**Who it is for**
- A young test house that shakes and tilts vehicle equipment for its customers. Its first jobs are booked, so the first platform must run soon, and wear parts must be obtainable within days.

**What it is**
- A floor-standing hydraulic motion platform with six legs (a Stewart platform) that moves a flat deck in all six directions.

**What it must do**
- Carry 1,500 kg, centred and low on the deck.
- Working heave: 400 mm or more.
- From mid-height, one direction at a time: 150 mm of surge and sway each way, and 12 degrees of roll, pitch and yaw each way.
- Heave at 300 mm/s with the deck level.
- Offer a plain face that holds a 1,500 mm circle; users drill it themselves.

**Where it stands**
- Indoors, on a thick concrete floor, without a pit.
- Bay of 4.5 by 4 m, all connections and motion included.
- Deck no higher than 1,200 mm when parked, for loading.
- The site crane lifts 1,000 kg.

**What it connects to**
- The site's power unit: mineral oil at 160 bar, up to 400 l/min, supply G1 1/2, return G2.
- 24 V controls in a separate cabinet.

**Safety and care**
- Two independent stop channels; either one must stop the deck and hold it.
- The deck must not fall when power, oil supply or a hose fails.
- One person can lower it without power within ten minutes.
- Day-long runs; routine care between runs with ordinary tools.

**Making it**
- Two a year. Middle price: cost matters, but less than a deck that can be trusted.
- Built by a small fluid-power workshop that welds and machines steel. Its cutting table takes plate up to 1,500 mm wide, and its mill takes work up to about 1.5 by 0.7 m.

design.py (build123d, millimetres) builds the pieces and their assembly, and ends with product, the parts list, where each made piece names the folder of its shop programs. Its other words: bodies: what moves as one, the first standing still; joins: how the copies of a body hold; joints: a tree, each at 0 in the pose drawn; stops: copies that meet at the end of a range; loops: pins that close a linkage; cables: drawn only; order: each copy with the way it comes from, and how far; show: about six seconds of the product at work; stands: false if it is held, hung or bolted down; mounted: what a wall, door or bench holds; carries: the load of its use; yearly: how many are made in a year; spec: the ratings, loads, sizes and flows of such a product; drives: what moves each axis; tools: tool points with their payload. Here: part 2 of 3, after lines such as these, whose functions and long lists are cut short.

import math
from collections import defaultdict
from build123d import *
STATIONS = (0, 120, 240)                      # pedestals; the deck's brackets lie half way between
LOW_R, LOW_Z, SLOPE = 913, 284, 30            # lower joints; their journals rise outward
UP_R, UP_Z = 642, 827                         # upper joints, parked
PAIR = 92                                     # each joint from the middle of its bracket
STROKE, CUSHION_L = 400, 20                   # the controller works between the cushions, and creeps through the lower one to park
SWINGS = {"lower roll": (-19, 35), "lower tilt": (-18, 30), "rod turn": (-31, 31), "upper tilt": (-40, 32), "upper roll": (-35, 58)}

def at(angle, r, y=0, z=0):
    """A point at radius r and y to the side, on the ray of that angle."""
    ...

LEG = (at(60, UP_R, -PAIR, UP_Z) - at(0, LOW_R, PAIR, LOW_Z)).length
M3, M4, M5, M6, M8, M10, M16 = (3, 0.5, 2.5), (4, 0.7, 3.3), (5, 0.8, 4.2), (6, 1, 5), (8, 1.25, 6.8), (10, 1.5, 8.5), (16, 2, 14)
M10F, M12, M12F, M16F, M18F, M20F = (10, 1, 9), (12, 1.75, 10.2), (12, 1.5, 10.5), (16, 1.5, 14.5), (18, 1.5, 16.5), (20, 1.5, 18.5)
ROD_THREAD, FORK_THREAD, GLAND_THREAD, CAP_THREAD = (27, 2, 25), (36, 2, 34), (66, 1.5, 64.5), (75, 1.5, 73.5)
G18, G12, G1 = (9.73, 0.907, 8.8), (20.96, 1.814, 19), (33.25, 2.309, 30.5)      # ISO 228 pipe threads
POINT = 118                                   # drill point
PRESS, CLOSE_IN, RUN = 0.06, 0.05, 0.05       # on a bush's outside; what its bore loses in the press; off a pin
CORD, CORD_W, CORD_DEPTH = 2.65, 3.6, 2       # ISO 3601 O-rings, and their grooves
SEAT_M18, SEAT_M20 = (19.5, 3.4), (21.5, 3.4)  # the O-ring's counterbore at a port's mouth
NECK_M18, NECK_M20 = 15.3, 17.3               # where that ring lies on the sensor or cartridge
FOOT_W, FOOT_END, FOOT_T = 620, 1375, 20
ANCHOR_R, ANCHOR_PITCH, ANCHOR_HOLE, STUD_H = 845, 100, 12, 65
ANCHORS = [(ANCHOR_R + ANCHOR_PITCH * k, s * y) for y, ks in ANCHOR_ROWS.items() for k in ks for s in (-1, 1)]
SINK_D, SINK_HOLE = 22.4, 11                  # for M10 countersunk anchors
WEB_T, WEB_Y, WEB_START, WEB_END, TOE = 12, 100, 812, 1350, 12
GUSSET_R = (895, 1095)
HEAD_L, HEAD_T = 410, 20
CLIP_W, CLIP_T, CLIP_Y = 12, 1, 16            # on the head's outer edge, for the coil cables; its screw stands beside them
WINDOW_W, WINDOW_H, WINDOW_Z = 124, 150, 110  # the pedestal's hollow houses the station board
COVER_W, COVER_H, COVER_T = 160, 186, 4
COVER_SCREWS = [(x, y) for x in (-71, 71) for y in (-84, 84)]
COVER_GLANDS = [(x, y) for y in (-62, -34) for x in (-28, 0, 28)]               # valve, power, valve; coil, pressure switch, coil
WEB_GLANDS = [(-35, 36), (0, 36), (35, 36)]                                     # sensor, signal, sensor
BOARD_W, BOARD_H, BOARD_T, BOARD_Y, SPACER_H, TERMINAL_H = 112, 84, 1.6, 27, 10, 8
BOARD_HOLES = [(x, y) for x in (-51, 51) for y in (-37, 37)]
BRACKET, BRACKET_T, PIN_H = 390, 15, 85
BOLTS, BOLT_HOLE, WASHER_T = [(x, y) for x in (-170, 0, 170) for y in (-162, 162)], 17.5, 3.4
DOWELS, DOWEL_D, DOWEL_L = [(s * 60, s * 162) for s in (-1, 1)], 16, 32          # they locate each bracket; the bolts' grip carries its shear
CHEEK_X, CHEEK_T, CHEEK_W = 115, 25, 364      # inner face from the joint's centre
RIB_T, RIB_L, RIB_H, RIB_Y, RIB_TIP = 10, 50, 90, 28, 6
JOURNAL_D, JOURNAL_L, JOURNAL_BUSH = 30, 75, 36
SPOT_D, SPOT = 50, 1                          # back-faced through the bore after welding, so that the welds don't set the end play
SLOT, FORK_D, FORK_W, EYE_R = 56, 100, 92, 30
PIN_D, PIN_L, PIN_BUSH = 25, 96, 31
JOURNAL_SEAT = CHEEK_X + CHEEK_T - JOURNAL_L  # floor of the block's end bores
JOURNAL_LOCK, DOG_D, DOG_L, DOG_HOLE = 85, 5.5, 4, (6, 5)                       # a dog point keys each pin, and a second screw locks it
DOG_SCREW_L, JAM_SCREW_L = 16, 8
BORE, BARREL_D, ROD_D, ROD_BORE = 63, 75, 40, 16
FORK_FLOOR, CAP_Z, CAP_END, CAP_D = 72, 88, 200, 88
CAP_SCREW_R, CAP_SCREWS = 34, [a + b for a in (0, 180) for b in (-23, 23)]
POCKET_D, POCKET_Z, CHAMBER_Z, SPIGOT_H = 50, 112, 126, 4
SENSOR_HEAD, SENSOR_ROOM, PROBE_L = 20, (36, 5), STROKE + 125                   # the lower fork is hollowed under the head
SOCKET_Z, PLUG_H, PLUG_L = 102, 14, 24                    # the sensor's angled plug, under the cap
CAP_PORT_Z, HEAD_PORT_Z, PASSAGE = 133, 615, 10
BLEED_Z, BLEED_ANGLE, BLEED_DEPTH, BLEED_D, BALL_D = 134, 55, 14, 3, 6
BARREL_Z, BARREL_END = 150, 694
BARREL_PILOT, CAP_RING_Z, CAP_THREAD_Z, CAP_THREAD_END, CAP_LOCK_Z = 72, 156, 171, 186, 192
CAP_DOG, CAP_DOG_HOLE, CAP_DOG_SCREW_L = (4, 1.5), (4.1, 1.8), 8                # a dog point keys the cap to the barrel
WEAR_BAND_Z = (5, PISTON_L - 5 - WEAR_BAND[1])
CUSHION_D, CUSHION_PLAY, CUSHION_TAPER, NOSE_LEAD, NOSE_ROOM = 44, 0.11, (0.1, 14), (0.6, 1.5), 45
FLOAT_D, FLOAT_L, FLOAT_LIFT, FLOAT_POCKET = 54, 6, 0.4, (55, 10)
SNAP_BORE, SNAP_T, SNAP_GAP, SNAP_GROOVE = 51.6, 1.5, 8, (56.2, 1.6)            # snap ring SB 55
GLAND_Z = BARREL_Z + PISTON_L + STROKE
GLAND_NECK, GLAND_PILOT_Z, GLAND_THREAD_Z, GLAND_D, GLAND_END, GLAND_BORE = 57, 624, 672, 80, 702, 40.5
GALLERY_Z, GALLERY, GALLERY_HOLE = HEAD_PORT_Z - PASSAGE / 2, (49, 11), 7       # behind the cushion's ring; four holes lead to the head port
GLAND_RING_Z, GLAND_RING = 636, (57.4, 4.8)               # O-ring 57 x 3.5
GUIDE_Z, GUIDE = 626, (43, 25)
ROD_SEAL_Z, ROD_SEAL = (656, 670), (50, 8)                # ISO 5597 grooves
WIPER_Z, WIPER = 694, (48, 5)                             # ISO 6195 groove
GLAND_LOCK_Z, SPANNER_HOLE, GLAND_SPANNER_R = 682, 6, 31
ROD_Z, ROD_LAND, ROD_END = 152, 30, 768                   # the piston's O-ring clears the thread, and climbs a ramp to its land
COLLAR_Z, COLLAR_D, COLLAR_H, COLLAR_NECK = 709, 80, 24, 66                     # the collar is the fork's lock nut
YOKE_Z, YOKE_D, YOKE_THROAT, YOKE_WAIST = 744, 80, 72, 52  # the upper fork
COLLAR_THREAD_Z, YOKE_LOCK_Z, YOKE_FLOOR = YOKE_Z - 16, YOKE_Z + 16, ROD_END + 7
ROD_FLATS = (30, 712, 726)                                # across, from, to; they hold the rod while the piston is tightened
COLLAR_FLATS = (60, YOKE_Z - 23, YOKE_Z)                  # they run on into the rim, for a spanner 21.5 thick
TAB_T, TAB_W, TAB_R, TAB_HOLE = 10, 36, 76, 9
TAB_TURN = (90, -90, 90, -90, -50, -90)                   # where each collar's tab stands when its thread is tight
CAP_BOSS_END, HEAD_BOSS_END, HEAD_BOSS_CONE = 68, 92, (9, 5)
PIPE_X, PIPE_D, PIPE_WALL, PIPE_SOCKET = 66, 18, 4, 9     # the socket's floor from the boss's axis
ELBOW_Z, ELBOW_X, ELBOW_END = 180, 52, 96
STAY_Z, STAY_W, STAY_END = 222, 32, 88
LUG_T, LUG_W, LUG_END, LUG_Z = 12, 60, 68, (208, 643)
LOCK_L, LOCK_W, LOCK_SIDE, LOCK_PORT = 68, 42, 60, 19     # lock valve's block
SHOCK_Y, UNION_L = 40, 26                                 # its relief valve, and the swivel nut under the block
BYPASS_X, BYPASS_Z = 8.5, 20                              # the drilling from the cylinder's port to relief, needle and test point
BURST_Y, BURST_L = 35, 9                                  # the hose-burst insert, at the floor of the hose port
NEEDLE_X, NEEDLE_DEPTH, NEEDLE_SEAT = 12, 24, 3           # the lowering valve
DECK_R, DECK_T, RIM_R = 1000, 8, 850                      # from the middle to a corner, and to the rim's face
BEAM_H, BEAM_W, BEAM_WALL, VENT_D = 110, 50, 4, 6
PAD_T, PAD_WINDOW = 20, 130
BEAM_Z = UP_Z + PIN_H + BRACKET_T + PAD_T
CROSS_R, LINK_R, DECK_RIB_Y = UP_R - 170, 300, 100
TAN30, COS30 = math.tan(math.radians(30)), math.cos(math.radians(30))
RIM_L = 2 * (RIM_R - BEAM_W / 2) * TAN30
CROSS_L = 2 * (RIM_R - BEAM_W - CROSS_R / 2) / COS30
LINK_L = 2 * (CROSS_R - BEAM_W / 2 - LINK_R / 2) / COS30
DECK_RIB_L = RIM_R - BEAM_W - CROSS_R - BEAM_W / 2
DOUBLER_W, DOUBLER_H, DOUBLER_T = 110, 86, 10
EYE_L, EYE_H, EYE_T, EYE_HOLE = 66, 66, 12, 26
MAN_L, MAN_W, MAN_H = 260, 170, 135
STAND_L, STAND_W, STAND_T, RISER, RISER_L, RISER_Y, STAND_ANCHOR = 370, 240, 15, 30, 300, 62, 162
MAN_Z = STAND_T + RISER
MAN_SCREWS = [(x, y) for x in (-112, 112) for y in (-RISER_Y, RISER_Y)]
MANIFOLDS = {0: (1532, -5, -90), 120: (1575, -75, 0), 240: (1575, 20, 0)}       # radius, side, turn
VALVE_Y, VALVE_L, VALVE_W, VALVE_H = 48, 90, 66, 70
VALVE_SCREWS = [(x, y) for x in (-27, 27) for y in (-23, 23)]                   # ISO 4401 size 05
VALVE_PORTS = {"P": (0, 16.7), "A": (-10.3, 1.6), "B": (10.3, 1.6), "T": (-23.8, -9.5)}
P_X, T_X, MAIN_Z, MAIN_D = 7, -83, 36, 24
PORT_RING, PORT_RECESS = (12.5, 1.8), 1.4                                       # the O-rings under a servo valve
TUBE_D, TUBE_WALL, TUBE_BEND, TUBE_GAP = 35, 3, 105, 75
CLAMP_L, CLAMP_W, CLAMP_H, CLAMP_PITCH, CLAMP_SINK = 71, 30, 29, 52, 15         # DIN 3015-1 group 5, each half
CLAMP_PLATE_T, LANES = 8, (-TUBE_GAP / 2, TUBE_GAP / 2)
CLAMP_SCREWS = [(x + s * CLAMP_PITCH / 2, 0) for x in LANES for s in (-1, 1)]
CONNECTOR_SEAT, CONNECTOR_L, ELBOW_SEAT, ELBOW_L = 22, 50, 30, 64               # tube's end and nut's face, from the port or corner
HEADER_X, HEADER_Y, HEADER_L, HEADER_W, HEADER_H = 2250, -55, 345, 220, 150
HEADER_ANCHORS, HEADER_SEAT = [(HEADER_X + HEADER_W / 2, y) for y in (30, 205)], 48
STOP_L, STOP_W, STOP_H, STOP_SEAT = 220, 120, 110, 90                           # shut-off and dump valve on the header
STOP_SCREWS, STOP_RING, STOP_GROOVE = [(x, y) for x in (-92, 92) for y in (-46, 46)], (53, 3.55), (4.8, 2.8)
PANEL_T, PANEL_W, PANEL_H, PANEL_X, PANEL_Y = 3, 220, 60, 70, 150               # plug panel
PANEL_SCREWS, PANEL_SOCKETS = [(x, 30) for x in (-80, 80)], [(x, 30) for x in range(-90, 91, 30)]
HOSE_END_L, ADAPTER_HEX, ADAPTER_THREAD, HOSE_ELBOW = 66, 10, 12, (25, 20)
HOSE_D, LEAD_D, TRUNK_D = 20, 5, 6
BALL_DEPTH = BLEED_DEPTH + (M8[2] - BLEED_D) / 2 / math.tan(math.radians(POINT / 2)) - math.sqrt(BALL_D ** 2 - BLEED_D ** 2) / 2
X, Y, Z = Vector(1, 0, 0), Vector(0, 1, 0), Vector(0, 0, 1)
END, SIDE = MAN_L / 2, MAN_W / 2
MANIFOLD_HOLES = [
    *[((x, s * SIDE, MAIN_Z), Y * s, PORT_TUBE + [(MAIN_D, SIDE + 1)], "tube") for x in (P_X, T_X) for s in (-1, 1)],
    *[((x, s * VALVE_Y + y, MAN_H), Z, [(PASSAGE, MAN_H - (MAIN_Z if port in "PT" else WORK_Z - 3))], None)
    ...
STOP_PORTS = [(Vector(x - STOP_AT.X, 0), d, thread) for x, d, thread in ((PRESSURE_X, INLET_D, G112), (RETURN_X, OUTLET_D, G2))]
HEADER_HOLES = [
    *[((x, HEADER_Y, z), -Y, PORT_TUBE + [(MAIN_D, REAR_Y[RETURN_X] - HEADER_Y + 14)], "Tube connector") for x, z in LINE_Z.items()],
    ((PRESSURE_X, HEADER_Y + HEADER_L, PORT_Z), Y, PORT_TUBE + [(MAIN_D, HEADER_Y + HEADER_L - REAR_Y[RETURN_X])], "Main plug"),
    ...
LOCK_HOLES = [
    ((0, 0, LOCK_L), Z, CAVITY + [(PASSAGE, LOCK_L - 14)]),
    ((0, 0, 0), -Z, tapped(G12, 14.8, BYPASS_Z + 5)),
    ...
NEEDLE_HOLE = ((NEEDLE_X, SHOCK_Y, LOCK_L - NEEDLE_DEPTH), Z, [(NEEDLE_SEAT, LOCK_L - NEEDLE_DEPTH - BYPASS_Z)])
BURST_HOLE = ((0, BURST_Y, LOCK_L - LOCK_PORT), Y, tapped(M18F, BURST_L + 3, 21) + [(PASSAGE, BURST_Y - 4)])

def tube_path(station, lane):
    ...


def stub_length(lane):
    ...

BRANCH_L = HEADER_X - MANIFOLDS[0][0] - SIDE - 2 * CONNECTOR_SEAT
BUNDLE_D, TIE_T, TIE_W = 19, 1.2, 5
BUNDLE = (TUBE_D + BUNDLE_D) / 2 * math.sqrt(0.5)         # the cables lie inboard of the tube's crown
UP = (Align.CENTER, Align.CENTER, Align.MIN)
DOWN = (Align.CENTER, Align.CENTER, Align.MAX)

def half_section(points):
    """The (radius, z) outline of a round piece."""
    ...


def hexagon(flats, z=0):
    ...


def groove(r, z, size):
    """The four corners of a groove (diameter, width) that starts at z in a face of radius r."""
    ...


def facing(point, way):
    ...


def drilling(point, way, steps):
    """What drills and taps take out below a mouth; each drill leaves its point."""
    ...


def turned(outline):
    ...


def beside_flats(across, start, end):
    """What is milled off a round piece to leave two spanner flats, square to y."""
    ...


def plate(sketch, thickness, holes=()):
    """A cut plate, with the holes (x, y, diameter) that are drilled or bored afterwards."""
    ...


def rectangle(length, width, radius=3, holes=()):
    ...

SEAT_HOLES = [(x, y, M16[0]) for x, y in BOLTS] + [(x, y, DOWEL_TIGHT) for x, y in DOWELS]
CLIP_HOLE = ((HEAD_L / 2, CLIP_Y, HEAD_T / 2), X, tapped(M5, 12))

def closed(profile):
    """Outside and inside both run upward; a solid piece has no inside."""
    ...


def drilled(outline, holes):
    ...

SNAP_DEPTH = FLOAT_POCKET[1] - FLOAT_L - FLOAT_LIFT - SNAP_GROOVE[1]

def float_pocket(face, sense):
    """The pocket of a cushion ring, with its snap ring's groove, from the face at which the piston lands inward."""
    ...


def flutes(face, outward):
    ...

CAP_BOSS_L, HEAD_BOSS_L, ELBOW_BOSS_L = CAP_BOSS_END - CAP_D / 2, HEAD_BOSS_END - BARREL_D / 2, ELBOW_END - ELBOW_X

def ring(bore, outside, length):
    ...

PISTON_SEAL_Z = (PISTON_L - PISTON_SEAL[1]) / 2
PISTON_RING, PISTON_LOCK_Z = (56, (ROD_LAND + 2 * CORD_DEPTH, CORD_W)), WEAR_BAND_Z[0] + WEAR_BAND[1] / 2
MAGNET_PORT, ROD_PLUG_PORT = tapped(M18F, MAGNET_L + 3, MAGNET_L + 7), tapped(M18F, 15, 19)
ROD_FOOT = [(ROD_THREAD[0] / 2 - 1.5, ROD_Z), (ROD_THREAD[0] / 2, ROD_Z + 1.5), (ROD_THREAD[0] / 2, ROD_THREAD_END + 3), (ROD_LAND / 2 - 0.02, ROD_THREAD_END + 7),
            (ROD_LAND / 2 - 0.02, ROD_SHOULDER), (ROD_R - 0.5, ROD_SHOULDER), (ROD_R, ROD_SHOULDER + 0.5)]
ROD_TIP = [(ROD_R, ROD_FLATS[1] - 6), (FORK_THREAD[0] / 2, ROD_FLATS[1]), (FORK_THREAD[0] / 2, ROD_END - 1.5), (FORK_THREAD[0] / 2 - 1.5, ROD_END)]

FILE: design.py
def make_rod():
    """Hollow, for the position probe, and plugged at the top; the gland's seals climb the ramp under the fork's thread."""
    with BuildPart() as rod:
        revolve(half_section(closed({"outside": ROD_FOOT + ROD_TIP, "inside": [(ROD_BORE / 2, z) for z in (ROD_Z, ROD_END)]})), Axis.Z)
        for z, outward, port in ((ROD_Z, -Z, MAGNET_PORT), (ROD_END, Z, ROD_PLUG_PORT)):
            add(drilling((0, 0, z), outward, port), mode=Mode.SUBTRACT)
        add(beside_flats(*ROD_FLATS), mode=Mode.SUBTRACT)
    return rod.part


GLAND_GROOVES = [(GUIDE_Z, GUIDE), *[(z, ROD_SEAL) for z in ROD_SEAL_Z], (WIPER_Z, WIPER)]
GLAND_PILOT, GLAND_RELIEF = BORE / 2 - 0.03, (63.6, 4)
GLAND_RINGS = [(GALLERY_Z - 1, (GLAND_NECK, GLAND_PILOT_Z - GALLERY_Z + 1)), (GLAND_RING_Z, GLAND_RING)]      # under the head port, and for the O-ring
GLAND = {"outside": [(GLAND_PILOT - 1, GLAND_Z), (GLAND_PILOT, GLAND_Z + 2), *[p for z, size in GLAND_RINGS for p in groove(GLAND_PILOT, z, size)],
                     (GLAND_PILOT, GLAND_THREAD_Z), (GLAND_THREAD[0] / 2, GLAND_THREAD_Z + 1.5),
                     *groove(GLAND_THREAD[0] / 2, BARREL_END - GLAND_RELIEF[1], GLAND_RELIEF)[:3],
                     (GLAND_D / 2, BARREL_END), (GLAND_D / 2, GLAND_END - 1), (GLAND_D / 2 - 1, GLAND_END)],
         "inside": [*float_pocket(GLAND_Z, 1), *groove(NOSE_ROOM / 2, GALLERY_Z, GALLERY)[:3], (GLAND_BORE / 2, GALLERY_Z + GALLERY[1]),
                    *[p for z, size in GLAND_GROOVES for p in groove(GLAND_BORE / 2, z, size)][:-1],
                    (WIPER[0] / 2 - 1.5, WIPER_Z + WIPER[1]), (WIPER[0] / 2 - 1.5, GLAND_END)]}
GLAND_HOLES = [*[(at(a, GLAND_SPANNER_R, 0, GLAND_END), Z, [(SPANNER_HOLE, 4)]) for a in (90, 270)],
               *[(at(a, GLAND_NECK / 2, 0, HEAD_PORT_Z), at(a, 1), [(GALLERY_HOLE, 7)]) for a in range(0, 360, 90)]]


def make_gland():
    return drilled(closed(GLAND), GLAND_HOLES + flutes(GLAND_Z, -Z))


COLLAR = {"outside": [(COLLAR_D / 2 - 1, COLLAR_Z), (COLLAR_D / 2, COLLAR_Z + 1), (COLLAR_D / 2, COLLAR_Z + COLLAR_H - 1), (COLLAR_D / 2 - 1, COLLAR_Z + COLLAR_H),
                      (COLLAR_NECK / 2, COLLAR_Z + COLLAR_H), (COLLAR_NECK / 2, YOKE_Z)],
          "inside": [(ROD_D / 2 + 0.5, COLLAR_Z), (ROD_D / 2 + 0.5, COLLAR_THREAD_Z), (FORK_THREAD[0] / 2, COLLAR_THREAD_Z), (FORK_THREAD[0] / 2, YOKE_Z)]}


def make_collar():
    """Tightened against the fork with 300 N m, while a bar through the fork's eyes holds that; the tab stands between the flats."""
    with BuildPart() as collar:
        revolve(half_section(closed(COLLAR)), Axis.Z)
        add(beside_flats(*COLLAR_FLATS), mode=Mode.SUBTRACT)
    return collar.part


def bored_block(low, size, holes):
    with BuildPart() as block:
        with Locations(low):
            Box(*size, align=Align.MIN)
        for hole in holes:
            add(drilling(*hole[:3]), mode=Mode.SUBTRACT)
    return block.part


LOCK_BOX = ((-LOCK_W / 2, -LOCK_W / 2, 0), (LOCK_W, LOCK_W / 2 + LOCK_SIDE, LOCK_L))


def make_lock_block():
    return bored_block(*LOCK_BOX, LOCK_HOLES + [NEEDLE_HOLE, BURST_HOLE])


# ================================================================ deck
def deck_outline():
    with BuildSketch() as outline:
        Polygon((DECK_R * COS30, 0), *[at(a, DECK_R) for a in (30, 90, 150)], (-DECK_R * COS30, 0), align=None)
    return outline.sketch


def make_deck_plate():
    return plate(deck_outline(), DECK_T)


def beam(length, mitre):
    """Box section along x, with mitres that leave the +y side the longer (or the shorter), and a vent in its -y side."""
    reach = math.tan(math.radians(mitre)) * BEAM_W / 2
    with BuildPart() as member:
        with BuildSketch(Plane.YZ):
            RectangleRounded(BEAM_W, BEAM_H, 1.5 * BEAM_WALL)
            RectangleRounded(BEAM_W - 2 * BEAM_WALL, BEAM_H - 2 * BEAM_WALL, BEAM_WALL / 2, mode=Mode.SUBTRACT)
        extrude(amount=length, both=True)
        with BuildSketch():
            Polygon(*[(sx * (length / 2 + sy * 2 * reach), sy * BEAM_W) for sx, sy in ((-1, -1), (1, -1), (1, 1), (-1, 1))], align=None)
        extrude(amount=BEAM_H, both=True, mode=Mode.INTERSECT)
        with Locations(facing((0, -BEAM_W / 2, 0), -Y)):
            Hole(VENT_D / 2, 2 * BEAM_WALL)
    return member.part


def make_rim_beam():
    return beam(RIM_L, 30)


def make_cross_beam():
    return beam(CROSS_L, -30)


def make_link_beam():
    return beam(LINK_L, -30)


def make_deck_rib():
    return beam(DECK_RIB_L, 0)


def pad_outline():
    return rectangle(BRACKET, BRACKET, 3, [(0, 0, PAD_WINDOW)])


def make_deck_pad():
    """The bracket's seat is faced flat, and then drilled, when the pad has been welded to its frame of beams."""
    return plate(pad_outline(), PAD_T, SEAT_HOLES)


def doubler_outline():
    return rectangle(DOUBLER_W, DOUBLER_H, 6)


def make_doubler():
    return plate(doubler_outline(), DOUBLER_T)


def eye_outline():
    with BuildSketch() as outline:
        Rectangle(EYE_L, EYE_H, align=(Align.MIN, Align.CENTER))
        fillet(outline.vertices().group_by(Axis.X)[-1], 22)
        with Locations((EYE_L - 30, 0)):
            Circle(EYE_HOLE / 2, mode=Mode.SUBTRACT)
    return outline.sketch


def make_lifting_eye():
    return plate(eye_outline(), EYE_T)


# ================================================================ manifolds, header and tubes
MANIFOLD_BOX = ((-END, -SIDE, 0), (MAN_L, MAN_W, MAN_H))
HEADER_BOX = ((HEADER_X, HEADER_Y, 0), (HEADER_W, HEADER_L, HEADER_H))
HEADER_WELLS = [*[((x, y, HEADER_H), Z, [(G1[2], HEADER_H - HEADER_SEAT)]) for x, y in HEADER_ANCHORS],
                *[((x, y, 0), -Z, [(ANCHOR_HOLE, HEADER_SEAT + 1)]) for x, y in HEADER_ANCHORS]]


def make_manifold():
    return bored_block(*MANIFOLD_BOX, MANIFOLD_HOLES)


def make_header():
    return bored_block(*HEADER_BOX, HEADER_HOLES + HEADER_WELLS)


def stand_outline():
    return rectangle(STAND_L, STAND_W)


def make_stand_plate():
    with BuildPart() as stand:
        extrude(stand_outline(), STAND_T)
        with Locations(*[(s * STAND_ANCHOR, 0) for s in (-1, 1)]):
            Hole(ANCHOR_HOLE / 2)
        with Locations(*[facing((x, y, 0), -Z) for x, y in MAN_SCREWS]):
            CounterSinkHole(SINK_HOLE / 2, SINK_D / 2, counter_sink_angle=90)
    return stand.part


def make_riser():
    with BuildPart() as riser:
        with BuildSketch(Plane.XZ):
            Trapezoid(RISER_L + RISER, RISER, 45)
        extrude(amount=RISER / 2, both=True)
        with Locations(*[(x, 0) for x, y in MAN_SCREWS if y > 0]):
            Hole(SINK_HOLE / 2)
    return riser.part


def tube(points):
    with BuildPart() as run:
        with BuildLine() as path:
            FilletPolyline(*points, radius=TUBE_BEND)
        with BuildSketch(Plane(points[0], z_dir=points[1] - points[0])):
            Circle(TUBE_D / 2)
            Circle(TUBE_D / 2 - TUBE_WALL, mode=Mode.SUBTRACT)
        sweep(path=path.wire())
    return run.part


def make_front_return():
    return tube(tube_path(240, 0))


def make_front_pressure():
    return tube(tube_path(240, 1))


def make_back_return():
    return tube(tube_path(120, 0))


def make_back_pressure():
    return tube(tube_path(120, 1))


def straight_tube(length):
    return ring(TUBE_D - 2 * TUBE_WALL, TUBE_D, length)


def make_return_stub():
    return straight_tube(stub_length(0))


def make_pressure_stub():
    return straight_tube(stub_length(1))


def make_branch_tube():
    return straight_tube(BRANCH_L)


def clamp_plate_outline():
    return rectangle(TUBE_GAP + CLAMP_L, CLAMP_W)


def make_clamp_plate():
    with BuildPart() as strip:
        add(plate(clamp_plate_outline(), CLAMP_PLATE_T, [(x, y, M6[0]) for x, y in CLAMP_SCREWS]))
        with Locations(*[(x, 0, CLAMP_PLATE_T) for x in LANES]):
            CounterSinkHole(SINK_HOLE / 2, SINK_D / 2, counter_sink_angle=90)
    return strip.part


PANEL_BEND, PANEL_HOLE = 3, 16.5


def make_plug_panel():
    """A bent angle: the leg at z = 0 is screwed to the header, and the shelf above it holds the sockets."""
    with BuildPart() as panel:
        with BuildSketch(Plane.YZ) as section:
            Polygon((10, 0), (10 + PANEL_X, 0), (10 + PANEL_X, PANEL_H), (10 + PANEL_X - PANEL_T, PANEL_H), (10 + PANEL_X - PANEL_T, PANEL_T), (10, PANEL_T), align=None)
            for y, z, radius in ((10 + PANEL_X, 0, PANEL_BEND + PANEL_T), (10 + PANEL_X - PANEL_T, PANEL_T, PANEL_BEND)):
                fillet(section.vertices().sort_by_distance((y, z))[0], radius)
        extrude(amount=PANEL_W / 2, both=True)
        with Locations(*PANEL_SCREWS):
            Hole(3.3, 2 * PANEL_T)
        with Locations(*[facing((x, 10 + PANEL_X, z + 5), Y) for x, z in PANEL_SOCKETS]):
            Hole(PANEL_HOLE / 2, 2 * PANEL_T)
    return panel.part


# ================================================================ bought pieces
def socket_screw(d, length, head, key):
    with BuildPart() as screw:
        Cylinder(d / 2, length, align=DOWN)
        Cylinder(head / 2, d, align=UP)
        chamfer(screw.edges().sort_by(Axis.Z)[-1], d / 10)
        extrude(hexagon(key, d), -0.55 * d, mode=Mode.SUBTRACT)
    return screw.part


def set_screw(d, length):
    with BuildPart() as screw:
        Cylinder(d / 2, length, align=DOWN)
        chamfer(screw.edges().sort_by(Axis.Z)[0], 0.6)
        extrude(hexagon(d / 2), -0.5 * d, mode=Mode.SUBTRACT)
    return screw.part


def countersunk_screw(length):
    with BuildPart() as screw:
        revolve(half_section([(0, 0), (SINK_D / 2, 0), (M10[0] / 2, (M10[0] - SINK_D) / 2), (M10[0] / 2, -length), (0, -length)]), Axis.Z)
        extrude(hexagon(6), -4, mode=Mode.SUBTRACT)
    return screw.part


def fitting(outline, hexagons=(), bore=0, socket=None):
    """A turned outline with hexagons (across flats, from, to) on it, a bore, or a key socket (across flats, top, depth)."""
    with BuildPart() as piece:
        revolve(half_section(outline), Axis.Z)
        for flats, low, high in hexagons:
            extrude(hexagon(flats, low), high - low)
        if bore:
            Hole(bore / 2)
        if socket:
            extrude(hexagon(socket[0], socket[1]), -socket[2], mode=Mode.SUBTRACT)
    return piece.part


def stepped(start, *steps):
    """The outline of a solid with steps (diameter, up to z)."""
    outline, z = [(0, start)], start
    for d, top in steps:
        outline += [(d / 2, z), (d / 2, top)]
        z = top
    return outline + [(0, z)]


def o_ring(bore, cord):
    with BuildPart() as seal:
        Torus((bore + cord) / 2, cord / 2)
    return seal.part


def cartridge(nose, *head):
    """A valve for an M20 x 1.5 cavity: the steps of its nose, its thread, the neck for its O-ring, and the steps of its head."""
    return stepped(*nose, (13, -11), (M20F[0], -SEAT_M20[1]), (NECK_M20, 0), *head)


TWO_WAY_NOSE, ADJUSTER = (-32, (14.9, -25.5)), ((17, 20), (12, 32))
PILOT_NOSE = (-65, (14.9, -59), (11, -46.5), (15.9, -42.5), (12, -30), (16.9, -26.5))


def make_position_sensor():
    return fitting(stepped(-SENSOR_HEAD, (26, 0), (NECK_M18, SEAT_M18[1]), (M18F[0], 13), (10, PROBE_L)), [(30, -12, 0)])


def make_port_adapter():
    return fitting(stepped(-ADAPTER_THREAD, (G12[0], ADAPTER_HEX + ADAPTER_THREAD)), [(27, 0, ADAPTER_HEX)], PASSAGE)


def make_burst_insert():
    """A sprung plate on the cylinder's side, which a rush of oil toward the hose slams onto the six holes."""
    with BuildPart() as insert:
        revolve(half_section(stepped(-BURST_L - 10, (5, -BURST_L - 4), (13, -BURST_L - 2), (3, -BURST_L), (M18F[0], 0), (18.8, 1))), Axis.Z)
        with PolarLocations(4.5, 6):
            Cylinder(1.7, 2 * BURST_L, mode=Mode.SUBTRACT)
    return insert.part


def make_lowering_valve():
    """Drawn shut. The spindle turns in its bonnet with a 3 mm key, and can't be screwed out of it."""
    seat = NEEDLE_DEPTH + (M10F[2] - NEEDLE_SEAT) / 2 / math.tan(math.radians(POINT / 2))
    needle = [(0, -seat - 2), (NEEDLE_SEAT / 2 - 0.5, -seat - 2)]
    return fitting(needle + stepped(4 - seat, (NEEDLE_SEAT + 2, -8), (M10F[0], 0), (7, 13))[1:], [(13, 0, 7)], socket=(3, 13, 3))


def make_snap_ring():
    with BuildPart() as snap:
        add(ring(SNAP_BORE, SNAP_GROOVE[0], SNAP_T))
        Box(SNAP_BORE, SNAP_GAP, SNAP_T, align=(Align.MIN, Align.CENTER, Align.MIN), mode=Mode.SUBTRACT)
    return snap.part


def dog_screw(thread, length, dog):
    return fitting(stepped(-length, (dog[0], dog[1] - length), (thread[0], 0)), socket=(thread[0] / 2, 0, thread[0] / 2))


UNION_NUT = (1.5 - UNION_L, ADAPTER_THREAD - UNION_L)


def make_swivel_union():
    """Its stud goes up into the lock block; the loose nut draws it onto the port adapter while the block stands still."""
    with BuildPart() as union:
        add(fitting(stepped(UNION_NUT[0], (25, -9), (17, -7), (G12[0], ADAPTER_THREAD)), [(27, UNION_NUT[0], -10), (27, -7, 0)], PASSAGE))
        with Locations((0, 0, UNION_NUT[1])):
            Cylinder(G12[0] / 2, ADAPTER_THREAD, align=DOWN, mode=Mode.SUBTRACT)
    return union.part


def make_dowel():
    with BuildPart() as dowel:
        Cylinder(DOWEL_D / 2, DOWEL_L, align=UP)
        chamfer(dowel.edges().filter_by(GeomType.CIRCLE), DOWEL_D / 10)
    return dowel.part


STOP_PLUG = Vector(STOP_L / 2 + 25, -40, STOP_H / 2)

def make_stop_valve():
    """Two monitored spools in series, each with its own solenoid; drawn with the supply open."""
    with BuildPart() as valve:
        Box(STOP_L, STOP_W, STOP_H, align=UP)
        with Locations(*[facing((s * 40, STOP_W / 2, STOP_H / 2), Y) for s in (-1, 1)]):
            Box(46, 46, 20, align=UP)
            Cylinder(20, 70, align=UP)
        with Locations(facing(STOP_PLUG, X)):
            Cylinder(10, 25, align=DOWN)
        with Locations(*[(x, y, STOP_H) for x, y in STOP_SCREWS]):
            CounterBoreHole(6.75, 10, STOP_H - STOP_SEAT)
        groove_d = STOP_RING[0] + 2 * STOP_RING[1]
        for p, d, thread in STOP_PORTS:
            with Locations(p + Z * STOP_H):
                CounterBoreHole(d / 2, thread[0] / 2, 28)
            with Locations(p):
                add(ring(groove_d - 2 * STOP_GROOVE[0], groove_d, STOP_GROOVE[1]), mode=Mode.SUBTRACT)
    return valve.part


def make_ball():
    with BuildPart() as ball:
        Sphere(BALL_D / 2)
    return ball.part


def make_rod_seal():
    r, outer, width = ROD_D / 2 - 0.2, ROD_SEAL[0] / 2 + 0.4, ROD_SEAL[1] - 0.5
    return turned([(r, 0), (r + 1.6, 0), (r + 2.8, 3.5), (outer - 1.6, 0), (outer, 0), (outer - 0.4, width), (r + 0.2, width)])


def make_wiper():
    r, outer = ROD_D / 2, WIPER[0] / 2
    return turned([(r + 0.6, 0), (outer, 0), (outer, WIPER[1]), (outer - 1.6, WIPER[1]), (r + 0.6, 9), (r - 0.2, 9), (r + 0.6, 4)])


def make_spacer():
    with BuildPart() as spacer:
        extrude(hexagon(5.5), SPACER_H)
        Cylinder(M3[0] / 2, 4, align=DOWN)
        with Locations((0, 0, SPACER_H)):
            Hole(M3[0] / 2, 6)
    return spacer.part


def make_coil():
    with BuildPart() as coil:
        Cylinder(18, 42, align=UP)
        with Locations((-18, 0, 16)):
            Box(20, 16, 20)
        Hole(6.5)
    return coil.part


def make_sensor_socket():
    """With its angled plug, whose cable leaves along +x."""
    with BuildPart() as socket:
        add(fitting(stepped(-9, (M12F[0], 0), (10, PLUG_H + 5)), [(14, 0, 3)]))
        with Locations(facing((0, 0, PLUG_H), X)):
            Cylinder(4.5, PLUG_L, align=UP)
    return socket.part


def make_hose_elbow():
    """Adjustable G1/2 elbow: the stud points down, the hose's end along +x."""
    high, out = HOSE_ELBOW
    with BuildPart() as elbow:
        add(fitting(stepped(-ADAPTER_THREAD, (G12[0], 0), (19, high)), [(27, 0, 7)]))
        with Locations((0, 0, high)):
            Sphere(12)
        with Locations(facing((0, 0, high), X)):
            Cylinder(11, out, align=UP)
            Cylinder(G12[0] / 2, out + ADAPTER_THREAD, align=UP)
            Cylinder(PASSAGE / 2, out + ADAPTER_THREAD, align=UP, mode=Mode.SUBTRACT)
        with Locations((0, 0, high + 3)):
            Cylinder(PASSAGE / 2 - 0.2, 2 * high, align=DOWN, mode=Mode.SUBTRACT)
    return elbow.part


def make_hose_end():
    with BuildPart() as end:
        add(fitting(stepped(0, (24, 20), (16, 27), (25, HOSE_END_L)), [(27, 0, 19)], PASSAGE))
        Cylinder(G12[0] / 2, ADAPTER_THREAD, align=UP, mode=Mode.SUBTRACT)
        with Locations((0, 0, HOSE_END_L)):
            Cylinder(HOSE_D / 2, 32, align=DOWN, mode=Mode.SUBTRACT)
    return end.part


def make_tube_connector():
    with BuildPart() as connector:
        add(fitting(stepped(-17, (G1[0], 0), (43, CONNECTOR_L)), [(46, 0, 13), (50, 19, CONNECTOR_L - 4)], MAIN_D))
        with Locations((0, 0, CONNECTOR_SEAT)):
            Cylinder(TUBE_D / 2, CONNECTOR_L, align=UP, mode=Mode.SUBTRACT)
    return connector.part


def make_tube_elbow():
    """Its legs lie along +z and +x."""
    with BuildPart() as elbow:
        Sphere(24)
        for way in (Z, X):
            with Locations(facing((0, 0, 0), way)):
                add(fitting(stepped(0, (43, ELBOW_L)), [(50, ELBOW_L - 31, ELBOW_L - 4)]))
        Sphere(16, mode=Mode.SUBTRACT)
        for way in (Z, X):
            with Locations(facing((0, 0, 0), way)):
                add(turned(stepped(0, (TUBE_D - 2 * TUBE_WALL, ELBOW_SEAT), (TUBE_D, ELBOW_L))), mode=Mode.SUBTRACT)
    return elbow.part


PILOT_H, PILOT_L, PILOT_BAND, VALVE_SEAT, SPOOL_Z = 58, 104, (34, 8), 60, 42
END_CAP_T, END_CAP_SCREWS = 20, [(y, z) for y in (-15, 15) for z in (-17, 17)]


def make_servo_valve():
    """Spool body with the torque motor's housing on top."""
    with BuildPart() as valve:
        Box(VALVE_L, VALVE_W, VALVE_H, align=UP)
        with BuildSketch(Plane.YZ) as housing:
            with Locations((0, VALVE_H)):
                Rectangle(46, PILOT_H, align=(Align.CENTER, Align.MIN))
            fillet(housing.vertices().group_by(Axis.Y)[-1], 12)
        extrude(amount=PILOT_L / 2, both=True)
        with BuildSketch(Plane.YZ.offset(PILOT_BAND[0])) as band:      # the flange of the connector's cover
            with Locations((0, VALVE_H)):
                Rectangle(50, PILOT_H + 2, align=(Align.CENTER, Align.MIN))
            fillet(band.vertices().group_by(Axis.Y)[-1], 14)
        extrude(amount=PILOT_BAND[1])
        with Locations(*[facing((x, s * 23, VALVE_H + 9), Y * s) for s in (-1, 1) for x in (-44, 47)]):
            Cylinder(3, 2.5, align=UP)
        with Locations(*[(x, y, VALVE_SEAT) for x, y in VALVE_SCREWS]):
            Hole(3.3)
            Cylinder(5.6, 2 * PILOT_H, align=UP, mode=Mode.SUBTRACT)
        with Locations(*[facing((x, y, 0), -Z) for x, y in VALVE_PORTS.values()]):
            CounterBoreHole(PASSAGE / 2, PORT_RING[0] / 2 + PORT_RING[1], PORT_RECESS, 12)
        with Locations(*[facing((x, s * VALVE_W / 2, 46 + z), Y * s) for s in (-1, 1) for x, z in ((-14, 0), (14, 0), (0, 12), (0, -12))]):
            Hole(2.5, 3)
        with Locations(facing((PILOT_L / 2, 0, VALVE_H + 30), X)):
            Cylinder(9, 12, align=UP)
        with Locations(*[facing((e * VALVE_L / 2, y, SPOOL_Z + z), X * e) for e in (-1, 1) for y, z in END_CAP_SCREWS]):
            Hole(M5[0] / 2, 13)
    return valve.part


def make_valve_end_cap():
    with BuildPart() as cap:
        extrude(rectangle(46, 50, 4), END_CAP_T)
        with Locations(*[(y, z, END_CAP_T) for y, z in END_CAP_SCREWS]):
            CounterBoreHole(2.75, 4.75, 5)
    return cap.part


def make_valve_plug():
    with BuildPart() as plug:
        revolve(half_section([(9, 0), (14, 0), (14, 16), (11, 18), (11, 40), (7, 52), (LEAD_D / 2, 52), (LEAD_D / 2, 30), (0, 30), (0, 12), (9, 12)]), Axis.Z)
    return plug.part


def make_clamp_half():
    """The tube lies along y; a gap between the halves lets the screws squeeze it."""
    with BuildPart() as half:
        with BuildSketch(Plane.XZ) as side:
            with Locations((0, 0.4)):
                Rectangle(CLAMP_L, CLAMP_H - 0.4, align=(Align.CENTER, Align.MIN))
            fillet(side.vertices().group_by(Axis.Y)[-1], 3)
            Circle(TUBE_D / 2, mode=Mode.SUBTRACT)
        extrude(amount=CLAMP_W / 2, both=True)
        with Locations(*[(s * CLAMP_PITCH / 2, 0, CLAMP_H) for s in (-1, 1)]):
            CounterBoreHole(3.3, 5.5, CLAMP_SINK)
    return half.part


def make_cable_clip():
    """Two leads pass under it along x, side by side; its screw stands at the origin."""
    with BuildPart() as clip:
        with BuildSketch(Plane.YZ):
            with Locations((-CLIP_Y, 0)):
                Rectangle(CLIP_Y + CLIP_W / 2, CLIP_T, align=Align.MIN)
                RectangleRounded(2 * (LEAD_D + CLIP_T), 2 * (LEAD_D + CLIP_T), LEAD_D / 2 + CLIP_T)
                RectangleRounded(2 * LEAD_D, 2 * LEAD_D, LEAD_D / 2, mode=Mode.SUBTRACT)
        extrude(amount=CLIP_W / 2, both=True)
        split(bisect_by=Plane.XY)
        Hole(2.65)
    return clip.part


def make_cable_tie():
    """Round the tube, and the bundle toward -x and +y."""
    def loop(grow):
        with BuildSketch() as shape:
            reach, small, large = math.hypot(BUNDLE, BUNDLE), BUNDLE_D / 2 + grow, TUBE_D / 2 + grow
            lean, centre = math.degrees(math.acos((large - small) / reach)), at(135, reach)
            Circle(large)
            with Locations(centre):
                Circle(small)
            Polygon(at(135 - lean, large), centre + at(135 - lean, small), centre + at(135 + lean, small), at(135 + lean, large), align=None)
        return shape.sketch
    with BuildPart() as tie:
        extrude(loop(TIE_T), TIE_W)
        extrude(loop(0), TIE_W, mode=Mode.SUBTRACT)
    return tie.part


# ================================================================ where each copy lies, what joins it, and when it goes in
PLACES, BODIES, JOINS, JOINTS, LOOPS, CABLES = defaultdict(list), defaultdict(list, frame=[]), [], [], [], []


def put(piece, place, body="frame"):
    PLACES[piece].append(place)
    BODIES[body].append(f"{piece}-{len(PLACES[piece])}")
    return BODIES[body][-1]


def frame(origin, x_dir, z_dir):
    return Plane(origin=Vector(origin), x_dir=Vector(x_dir), z_dir=Vector(z_dir)).location


def point(place, p):
    return (place * Pos(*p)).position


def way(place, direction):
    return point(place, direction) - place.position


def listed(vector):
    return [round(v, 5) for v in vector]


def join(how, host, *others):
    JOINS.extend([other, host, how] for other in others)


def step(copies, direction=None, travel=0, **words):
    entry = {"put": [copies] if isinstance(copies, str) else list(copies), **words}
    return {**entry, "from": listed(direction), "travel": travel} if travel else entry


def by_path(copies, *moves):
    return step(copies, path=[listed(move) for move in moves])


def group(name, steps):
    return {"group": name, "steps": steps}


def cable(d, finish, *marks):
    """Marks are (body, point) or (body, point, heading); without a heading the cable runs smoothly through, level where it lies lowest."""
    through = []
    for k, (body, p, *heading) in enumerate(marks):
        if not heading:
            before, after = marks[k - 1][1], marks[k + 1][1]
            mean = (after - p).normalized() + (p - before).normalized()
            heading = [mean - Z * mean.Z * (p.Z < min(before.Z, after.Z) + 4)]
        through.append([body, listed(p), listed(heading[0].normalized())])
    CABLES.append({"d": d, "finish": finish, "through": through})


def low_frame(station):
    return Rot(0, 0, station) * Pos(LOW_R, 0, LOW_Z) * Rot(0, -SLOPE, 0)


def head_frame(station):
    return low_frame(station) * Pos(0, 0, -PIN_H - BRACKET_T - HEAD_T)


def clip_frame(station):
    return head_frame(station) * frame(CLIP_HOLE[0], -Z, X)


def up_frame(station):
    return Rot(0, 0, station + 60) * Pos(UP_R, 0, UP_Z) * Rot(180, 0, 0)


def screw_in(copies, place, body="frame", ring_piece="Cartridge O-ring", reach=80):
    """A cartridge or sensor takes its O-ring over the thread onto its neck, and then goes into the port at whose mouth z points outward."""
    ring_copy, out = put(ring_piece, place * Pos(0, 0, -SEAT_M20[1] / 2), body), way(place, Z)
    return [group("with " + ring_copy, [step(copies), step(ring_copy, -out, reach)]), step("@with " + ring_copy, out, reach)]


def lay_bracket(place, body, name, seat):
    base = put("Bracket plate", place * Pos(0, 0, -PIN_H - BRACKET_T), body)
    welding, pressing = [step(base)], []
    for s in (-1, 1):
        cheek = put("Cheek", place * frame((s * CHEEK_X, 0, -PIN_H), Y * s, X * s), body)
        ribs = [put("Cheek rib", place * frame((s * (CHEEK_X + CHEEK_T), y + side + s * RIB_T / 2, -PIN_H), X * s, Y * -s), body)
                for y in (-PAIR, PAIR) for side in (-RIB_Y, RIB_Y)]
        bushes = [put("Cheek bush", place * facing((s * (CHEEK_X + SPOT), y, 0), X * s), body) for y in (-PAIR, PAIR)]
        join("weld", base, cheek, *ribs)          # MIG fillets throughout
        join("weld", cheek, *ribs)
        join("press", cheek, *bushes)
        welding += [step(cheek, way(place, Z), 150), step(ribs, way(place, X * s), 80)]
        pressing.append(by_path(bushes, way(place, X * -s) * 40, way(place, Z) * 100))
    bolting = [step([put(piece, place * Pos(x, y, z - PIN_H), body) for x, y in BOLTS], way(place, Z), 200) for piece, z in (("Wedge washer", 0), ("Bracket bolt", WASHER_T))]
    dowels = [put("Dowel", place * Pos(x, y, -PIN_H - 1 - DOWEL_L), body) for x, y in DOWELS]
    join("press", seat, *dowels)
    return [step(dowels, way(place, Z), 50), group(name, welding + pressing), step("@" + name, way(place, Z), 200), *bolting]


def lay_pedestal(station):
    place, name = Rot(0, 0, station), f"pedestal {station}"
    foot = put("Pedestal foot", place)
    webs = [put("Long web", place * frame((0, s * WEB_Y + WEB_T / 2, FOOT_T), X, -Y)) for s in (-1, 1)]
    crossing = [put(piece, place * frame((r - WEB_T / 2, 0, FOOT_T), Y, X)) for piece, r in zip(("Inner web", "Outer web"), GUSSET_R)]
    head = put("Pedestal head", head_frame(station))
    steps = [step(foot), step(webs, Z, 300), step(crossing, Z, 300)]
    for s, web in zip((-1, 1), webs):
        gussets = [put(piece, place * frame((r - s * WEB_T / 2, 0, FOOT_T), Y * s, X * s)) for piece, r in zip(("Low gusset", "High gusset"), GUSSET_R)]
        join("weld", web, *crossing, *gussets)
        join("weld", foot, web, *gussets)
        join("weld", head, web)
        steps.append(step(gussets, Z, 300))
    join("weld", foot, *crossing)
    steps.append(step(head, way(low_frame(station), Z), 100))
    studs = [put("Anchor stud", place * Pos(x, y)) for x, y in ANCHORS]
    nuts = {(x, y): put("Anchor nut", place * Pos(x, y, FOOT_T)) for x, y in ANCHORS}
    order = [step(studs, Z, 100), group(name, steps), step("@" + name, Z, 100)]
    order += [by_path([nut for (x, y), nut in nuts.items() if y * s > WEB_Y], Z * 47, way(place, Y * s) * 200) for s in (-1, 1)]
    order.append(step([nut for (x, y), nut in nuts.items() if abs(y) < WEB_Y], Z, 300))

    cover_at = place * frame((GUSSET_R[1] + WEB_T / 2, 0, FOOT_T + WINDOW_Z), Y, X)
    board_at = cover_at * frame((0, BOARD_Y, -SPACER_H), -X, -Z)
    out, name = way(place, X), f"board cover {station}"
    order += [step([put("Cable gland", place * facing((GUSSET_R[0] - WEB_T / 2, y, FOOT_T + z), -X)) for y, z in WEB_GLANDS], -out, 200),
              group(name, [step(put("Board cover", cover_at)),
                           step([put("Cable gland", cover_at * Pos(x, y, COVER_T)) for x, y in COVER_GLANDS], out, 30),
                           step([put("Board spacer", board_at * Pos(x, y, -SPACER_H)) for x, y in BOARD_HOLES], -out, 30),
                           step(put("Station board", board_at), -out, 30),
                           step([put("Board screw", board_at * Pos(x, y, BOARD_T)) for x, y in BOARD_HOLES], -out, 30)]),
              by_path("@" + name, out * 90, Z * 300),
              step([put("Cover screw", cover_at * Pos(x, y, COVER_T)) for x, y in COVER_SCREWS], out, 300)]
    clip_at = clip_frame(station)
    order += [step(put(piece, clip_at * Pos(0, 0, z)), way(clip_at, Z), 30) for piece, z in (("Cable clip", 0), ("Clip screw", CLIP_T))]
    return order + lay_bracket(low_frame(station), "frame", f"lower bracket {station}", head)


def lay_joint(fork_at, bracket_at, fork_piece, fork_body, body):
    """A cross block on its fork. Gives the steps that hang it in the fork, and those that pin it between the cheeks."""
    centre, journal, pin = fork_at.position, way(bracket_at, X), way(fork_at, Y)
    side = pin * math.copysign(1, pin.dot(way(bracket_at, Z)))
    away = side.cross(journal) * -math.copysign(1, side.cross(journal).dot(way(fork_at, Z)))
    place = frame(centre, away, away.cross(side))
    bushes = [put("Fork bush", fork_at * facing((0, s * SLOT / 2, 0), Y * s), fork_body) for s in (-1, 1)]
    join("press", fork_piece, *bushes)

    def locking(points, direction, d):
        """The dog screws, their shoulders on the pins, and then the screws that lock them."""
        shoulder = (d - RUN) / 2 + DOG_SCREW_L - DOG_L
        return [step([put(piece, place * facing(Vector(p) + direction * top, direction), body) for p in points], way(place, direction), 120)
                for piece, top in (("Pin set screw", shoulder), ("Pin lock screw", shoulder + JAM_SCREW_L))]

    hanging = [by_path(bush, pin * -s * 24, way(fork_at, -Z) * 80) for bush, s in zip(bushes, (-1, 1))]
    hanging += [step(put("Cross block", place, body), way(fork_at, -Z), 100),
                step(put("Fork pin", place * frame((0, -PIN_L / 2, 0), -X, Y), body), side, 120),
                *locking([(0, 0, 0)], X, PIN_D)]
    hanging += [step(put("Cone nipple", place * facing((0, s * PIN_L / 2, 0), Y * s), body), side * s, 20) for s in (-1, 1)]
    pinning = []
    for s in (-1, 1):
        outward = way(place, Z * s)
        pinning += [step(put("Journal pin", place * frame((0, 0, s * JOURNAL_SEAT), Y, Z * s), body), outward, 90),
                    step(put("Grease nipple", place * facing((0, 0, s * (JOURNAL_SEAT + JOURNAL_L)), Z * s), body), outward, 20)]
    pinning += locking([(0, 0, s * JOURNAL_LOCK) for s in (-1, 1)], Y, JOURNAL_D)
    return hanging, pinning


def lay_leg(n, station, s):
    """Leg n. Its frame has z up the leg and x toward the ports; s * y points away from the other leg of the pair."""
    low_at, up_at = low_frame(station), up_frame(station + 60 * (s - 1))
    low, high = point(low_at, (0, s * PAIR, 0)), point(up_at, (0, s * PAIR, 0))
    u = (high - low).normalized()
    square = lambda v: (v - u * v.dot(u)).normalized()
    place, yoke_at = frame(low, square(way(low_at, X)), u), frame(high, square(way(up_at, X)), -u)
    x, y, z_at = way(place, X), way(place, Y), lambda z: place * Pos(0, 0, z)
    foot, barrel, rod, top = (f"{part} {n}" for part in ("lower block", "barrel", "rod", "upper block"))
    on_barrel = lambda piece, local=Location(): put(piece, place * local, barrel)

    # the barrel's weldment
    tube_, cap = on_barrel("Barrel"), on_barrel("Cap")
    head_at, elbow_at = frame((BARREL_D / 2, 0, HEAD_PORT_Z), -Z, X), frame((ELBOW_X, 0, ELBOW_Z), Z, X)
    head_boss, stay, pipe = on_barrel("Head boss", head_at), on_barrel("Pipe stay", Pos(0, 0, STAY_Z)), on_barrel("Feed pipe", Pos(PIPE_X, 0, ELBOW_Z + PIPE_SOCKET))
    elbow, cap_boss = on_barrel("Pipe elbow", elbow_at), on_barrel("Cap boss", facing((CAP_D / 2, 0, CAP_PORT_Z), X))
    lugs = [on_barrel("Barrel lug", Pos(0, 0, z) * Rot(0, 0, 90 * s)) for z in LUG_Z]
    join("weld", tube_, head_boss, stay, *lugs)
    join("weld", pipe, head_boss, stay, elbow)
    join("weld", cap, cap_boss)
    steps = [step(tube_), step(lugs, y * s, 40), step(head_boss, x, 40), step(stay, x, 40), step(pipe, -u, 550), by_path(elbow, -u * 12, x * 60)]

    def cushion(face, outward):
        """The floating ring, and the snap ring that keeps it in its pocket."""
        mouth = frame((0, 0, face), X, outward)
        return [step(on_barrel(piece, mouth * Pos(0, 0, -depth)), way(place, outward), 70)
                for piece, depth in (("Cushion ring", FLOAT_POCKET[1]), ("Snap ring", SNAP_DEPTH + SNAP_T))]

    # the rod with its piston, from the cap's end; then gland and cap
    wear = [put("Wear band", z_at(BARREL_Z + z + 0.1), rod) for z in WEAR_BAND_Z]
    piston = put("Piston", z_at(BARREL_Z), rod)
    gland = on_barrel("Gland")
    steps += [
        group(f"piston {n}", [step(piston), step(put("Rod O-ring", z_at(BARREL_Z + PISTON_RING[0] + CORD_W / 2), rod), u, 30),
                              step(put("Piston seal", z_at(BARREL_Z + PISTON_SEAL_Z + 0.1), rod), u, 60)]),
        group(f"rod {n}", [step(put("Rod", place, rod)), step(put("Rod plug", z_at(ROD_END), rod), u, 30),
                           step(put("Position magnet", place * facing((0, 0, ROD_Z), -Z), rod), -u, 30), step(f"@piston {n}", -u, 80),
                           step(put("Piston set screw", place * facing((ROD_THREAD[0] / 2 + 16, 0, BARREL_Z + PISTON_LOCK_Z), X), rod), x, 30),
                           step(wear, in_place="wound")]),
        step(f"@rod {n}", -u, 650),
        group(f"gland {n}", [step(gland), step(on_barrel("Guide band", Pos(0, 0, GUIDE_Z + 0.1)), in_place="wound"),
                             *[step(on_barrel("Rod seal", Pos(0, 0, z + 0.25)), u, 70) for z in ROD_SEAL_Z],
                             step(on_barrel("Wiper", Pos(0, 0, WIPER_Z)), u, 20),
                             step(on_barrel("Gland O-ring", Pos(0, 0, GLAND_RING_Z + GLAND_RING[1] / 2)), -u, 60), *cushion(GLAND_Z, -Z)]),
        step(f"@gland {n}", u, 180),
        step(on_barrel("Gland set screw", facing((GLAND_THREAD[0] / 2 + 10, 0, GLAND_LOCK_Z), X)), x, 20),
        group(f"cap {n}", [step(cap), step(cap_boss, x, 40), *cushion(BARREL_Z, Z), step(on_barrel("Cap O-ring", Pos(0, 0, CAP_RING_Z + CORD_W / 2)), u, 60)]),
        step(f"@cap {n}", -u, 80),
        step(on_barrel("Cap set screw", facing((CAP_DOG[1] - CAP_DOG_SCREW_L - BARREL_D / 2, 0, CAP_LOCK_Z), -X)), -x, 20)]

    # position sensor, lower fork and bleeds
    fork_piece, socket_at = on_barrel("Lower fork"), frame((-CAP_D / 2, 0, SOCKET_Z), Y * -s, -X)
    steps += [*screw_in(on_barrel("Position sensor", Pos(0, 0, POCKET_Z)), place * facing((0, 0, POCKET_Z), -Z), barrel, "Sensor O-ring", PROBE_L + 40),
              step(on_barrel("Sensor socket", socket_at), -x, 30),
              step(fork_piece, -u, 30),
              step([on_barrel("Fork screw", facing(at(a, CAP_SCREW_R, 0, FORK_FLOOR), -Z)) for a in CAP_SCREWS], -u, 140)]
    for mouth in (facing(at(BLEED_ANGLE, CAP_D / 2, 0, BLEED_Z), at(BLEED_ANGLE, 1)), head_at * Pos(0, 0, HEAD_BOSS_L)):
        steps += [step(on_barrel("Bleed ball", mouth * Pos(0, 0, -BALL_DEPTH)), way(place * mouth, Z), 30),
                  step(on_barrel("Bleed screw", mouth * Pos(0, 0, BALL_D / 2 + 8 - BALL_DEPTH)), way(place * mouth, Z), 30)]

    # the upper fork, locked solid on the rod by its collar
    tab_at = yoke_at * Pos(0, 0, LEG - COLLAR_Z - (COLLAR_H + TAB_T) / 2) * Rot(0, 0, TAB_TURN[n - 1])
    collar, tab, yoke_piece = put("Collar", frame(low, way(tab_at, X), u), rod), put("Collar tab", tab_at, rod), put("Upper fork", yoke_at, rod)
    join("weld", collar, tab)
    steps += [group(f"collar {n}", [step(collar), step(tab, way(tab_at, X), 30)]), step(f"@collar {n}", u, 70), step(yoke_piece, u, 50),
              step(put("Collar set screw", yoke_at * facing((FORK_THREAD[0] / 2 + 16, 0, LEG - YOKE_LOCK_Z), X), rod), way(yoke_at, X), 30)]
    low_hanging, low_pinning = lay_joint(place, low_at, fork_piece, barrel, foot)
    up_hanging, up_pinning = lay_joint(yoke_at, up_at, yoke_piece, rod, top)

    # the lock block, built up on the bench and drawn onto the cap port by its swivel nut; the rod side's burst valve; and the two hose ends
    lock_x = CAP_BOSS_END + ADAPTER_HEX + UNION_L
    lock_at, coil_at = frame((lock_x, 0, CAP_PORT_Z), Z * s, X), frame((lock_x + LOCK_L + 10, 0, CAP_PORT_Z), Z, X)
    side_at, valve_at, shock_at = lock_at * frame((0, LOCK_SIDE, LOCK_L - LOCK_PORT), Z, Y), lock_at * Pos(0, 0, LOCK_L), lock_at * facing((0, SHOCK_Y, 0), -Z)
    ends = [side_at * facing((HOSE_ELBOW[1], 0, HOSE_ELBOW[0]), X), facing((ELBOW_END + ADAPTER_HEX, 0, ELBOW_Z), X)]
    lock = [step(on_barrel("Lock block", lock_at)), step(on_barrel("Swivel union", lock_at), -x, 30),
            step(on_barrel("Cap test point", lock_at * facing((BYPASS_X, -LOCK_W / 2, BYPASS_Z), -Y)), y * s, 30),
            step(on_barrel("Lowering valve", lock_at * Pos(NEEDLE_X, SHOCK_Y, LOCK_L)), x, 40),
            step(on_barrel("Burst insert", lock_at * facing(*BURST_HOLE[:2])), y * -s, 60), step(on_barrel("Hose elbow", side_at), y * -s, 30),
            *screw_in(on_barrel("Shock valve", shock_at), place * shock_at, barrel),
            *screw_in([on_barrel("Lock valve", valve_at), on_barrel("Lock coil", coil_at)], place * valve_at, barrel)]
    plumbing = [step(on_barrel("Port adapter", facing((CAP_BOSS_END, 0, CAP_PORT_Z), X)), x, 30),
                step(on_barrel("Burst valve", facing((ELBOW_END, 0, ELBOW_Z), X)), x, 30), group(f"lock {n}", lock), step(f"@lock {n}", x, 60)]
    steps += plumbing + low_hanging + up_hanging
    hoses = [step([on_barrel("Hose end", end) for end in ends], x, 30)]

    def hinge(name, on, moves, where, axis):
        return {"name": f"{name} {n}", "type": "hinge", "on": on, "moves": moves, "at": listed(where), "axis": listed(axis), "range": SWINGS[name]}

    JOINTS.extend([hinge("lower roll", "frame", foot, low, way(low_at, X * s)), hinge("lower tilt", foot, barrel, low, y),
                   {"name": f"leg {n}", "type": "turn-slide", "on": barrel, "moves": rod, "at": listed(point(place, (0, 0, GUIDE_Z))), "axis": listed(u),
                    "range": {"slide": [0, STROKE], "turn": SWINGS["rod turn"]}},
                   hinge("upper tilt", rod, top, high, way(yoke_at, Y))])
    if n == 1:
        JOINTS.append(hinge("upper roll", top, "deck", high, way(up_at, X)))
    else:
        LOOPS.extend({"between": [top, "deck"], "at": listed(high + way(up_at, X) * e * (CHEEK_X + CHEEK_T / 2)), "axis": listed(way(up_at, X))} for e in (-1, 1))
    normal = way(low_at, Z) + way(low_at, Y) * s * 0.5
    return {"steps": [group(f"leg {n}", steps), step(f"@leg {n}", normal.normalized(), 250), *low_pinning], "pinning": up_pinning, "hoses": hoses,
            "body": barrel, "place": place, "high": high, "coil": place * coil_at, "socket": place * socket_at, "ends": [place * end for end in ends]}


def lay_deck():
    top, middle = BEAM_Z + BEAM_H, BEAM_Z + BEAM_H / 2
    across = lambda piece, angle, r: put(piece, Rot(0, 0, angle - 90) * Pos(0, r, middle), "deck")
    halves = [put("Deck plate", Rot(0, 0, a) * Pos(0, 0, top), "deck") for a in (0, 180)]
    rim = {a: across("Rim beam", a, RIM_R - BEAM_W / 2) for a in range(0, 360, 60)}
    cross = {a: across("Cross beam", a + 60, CROSS_R) for a in STATIONS}
    links = [across("Link beam", a, LINK_R) for a in STATIONS]
    under = lambda angle: halves[at(angle, 1).Y < 0]
    join("weld", *halves)                         # butt weld, ground flush
    frames, brackets = [], []
    for a, member in rim.items():
        join("weld", member, rim[(a + 60) % 360], *{under(a - 5), under(a + 5)})
    for a, link in zip(STATIONS, links):
        place = Rot(0, 0, a + 60)
        pair = [put("Deck rib", place * Pos(CROSS_R + (BEAM_W + DECK_RIB_L) / 2, s * DECK_RIB_Y, middle), "deck") for s in (-1, 1)]
        pad = put("Deck pad", up_frame(a) * Pos(0, 0, -PIN_H - BRACKET_T - PAD_T), "deck")
        doubler = put("Doubler", place * frame((RIM_R, 0, middle), Y, X), "deck")
        eye = put("Lifting eye", place * frame((RIM_R + DOUBLER_T, EYE_T / 2, middle), X, -Y), "deck")
        join("weld", cross[a], rim[a], rim[(a + 120) % 360], *pair, *{under(a + 55), under(a + 65)})
        join("weld", link, cross[a], cross[(a - 120) % 360], *{under(a - 5), under(a + 5)})
        join("weld", rim[a + 60], *pair, pad, doubler)
        join("weld", pad, cross[a], *pair)
        join("weld", doubler, eye)
        # Each pad's frame is welded first, and is small enough for the mill to face the seat; no later seam touches the pad.
        name = f"pad frame {a + 60}"
        frames += [group(name, [step(pad), step([rim[a + 60], cross[a]], Z, 150), step(pair, Z, 150), step(doubler, way(place, X), 40), step(eye, way(place, X), 40)]),
                   step("@" + name, -Z, 150)]
        brackets += lay_bracket(up_frame(a), "deck", f"upper bracket {a + 60}", pad)
    steps = [step(halves[0]), step(halves[1], -Y, 50), step([rim[a] for a in STATIONS], -Z, 150), *frames, step(links, -Z, 150), *brackets]
    return [group("deck", steps), step("@deck", Z, 300)]


def anchor(places):
    """Through bolts, set after the piece stands in its place."""
    return [step([put("Anchor stud", Pos(p.X, p.Y)) for p in places], Z, 200), step([put("Anchor nut", Pos(*p)) for p in places], Z, 200)]


def close_ports(place, holes, live=()):
    """Screws into each drilling what belongs there."""
    steps, fitted = [], {}
    for mouth, direction, cuts, piece in holes:
        if piece == "tube":
            piece = "Tube connector" if direction in live else "Main plug"
        if piece:
            clock = Z if abs(direction.Z) < 0.5 else X
            mouth_at = place * frame(mouth, clock if piece == "Hose elbow" else clock.cross(direction), direction)
            fitted[mouth] = put(piece, mouth_at)
            steps.append((piece == "Hose elbow", screw_in(fitted[mouth], mouth_at) if cuts[0] == SEAT_M20 else [step(fitted[mouth], way(place, direction), 50)]))
    return [entry for _, entries in sorted(steps, key=lambda pair: pair[0]) for entry in entries], fitted


def manifold_frame(station):
    r, y, turn = MANIFOLDS[station]
    return Rot(0, 0, station) * Pos(r, y, MAN_Z) * Rot(0, 0, turn)
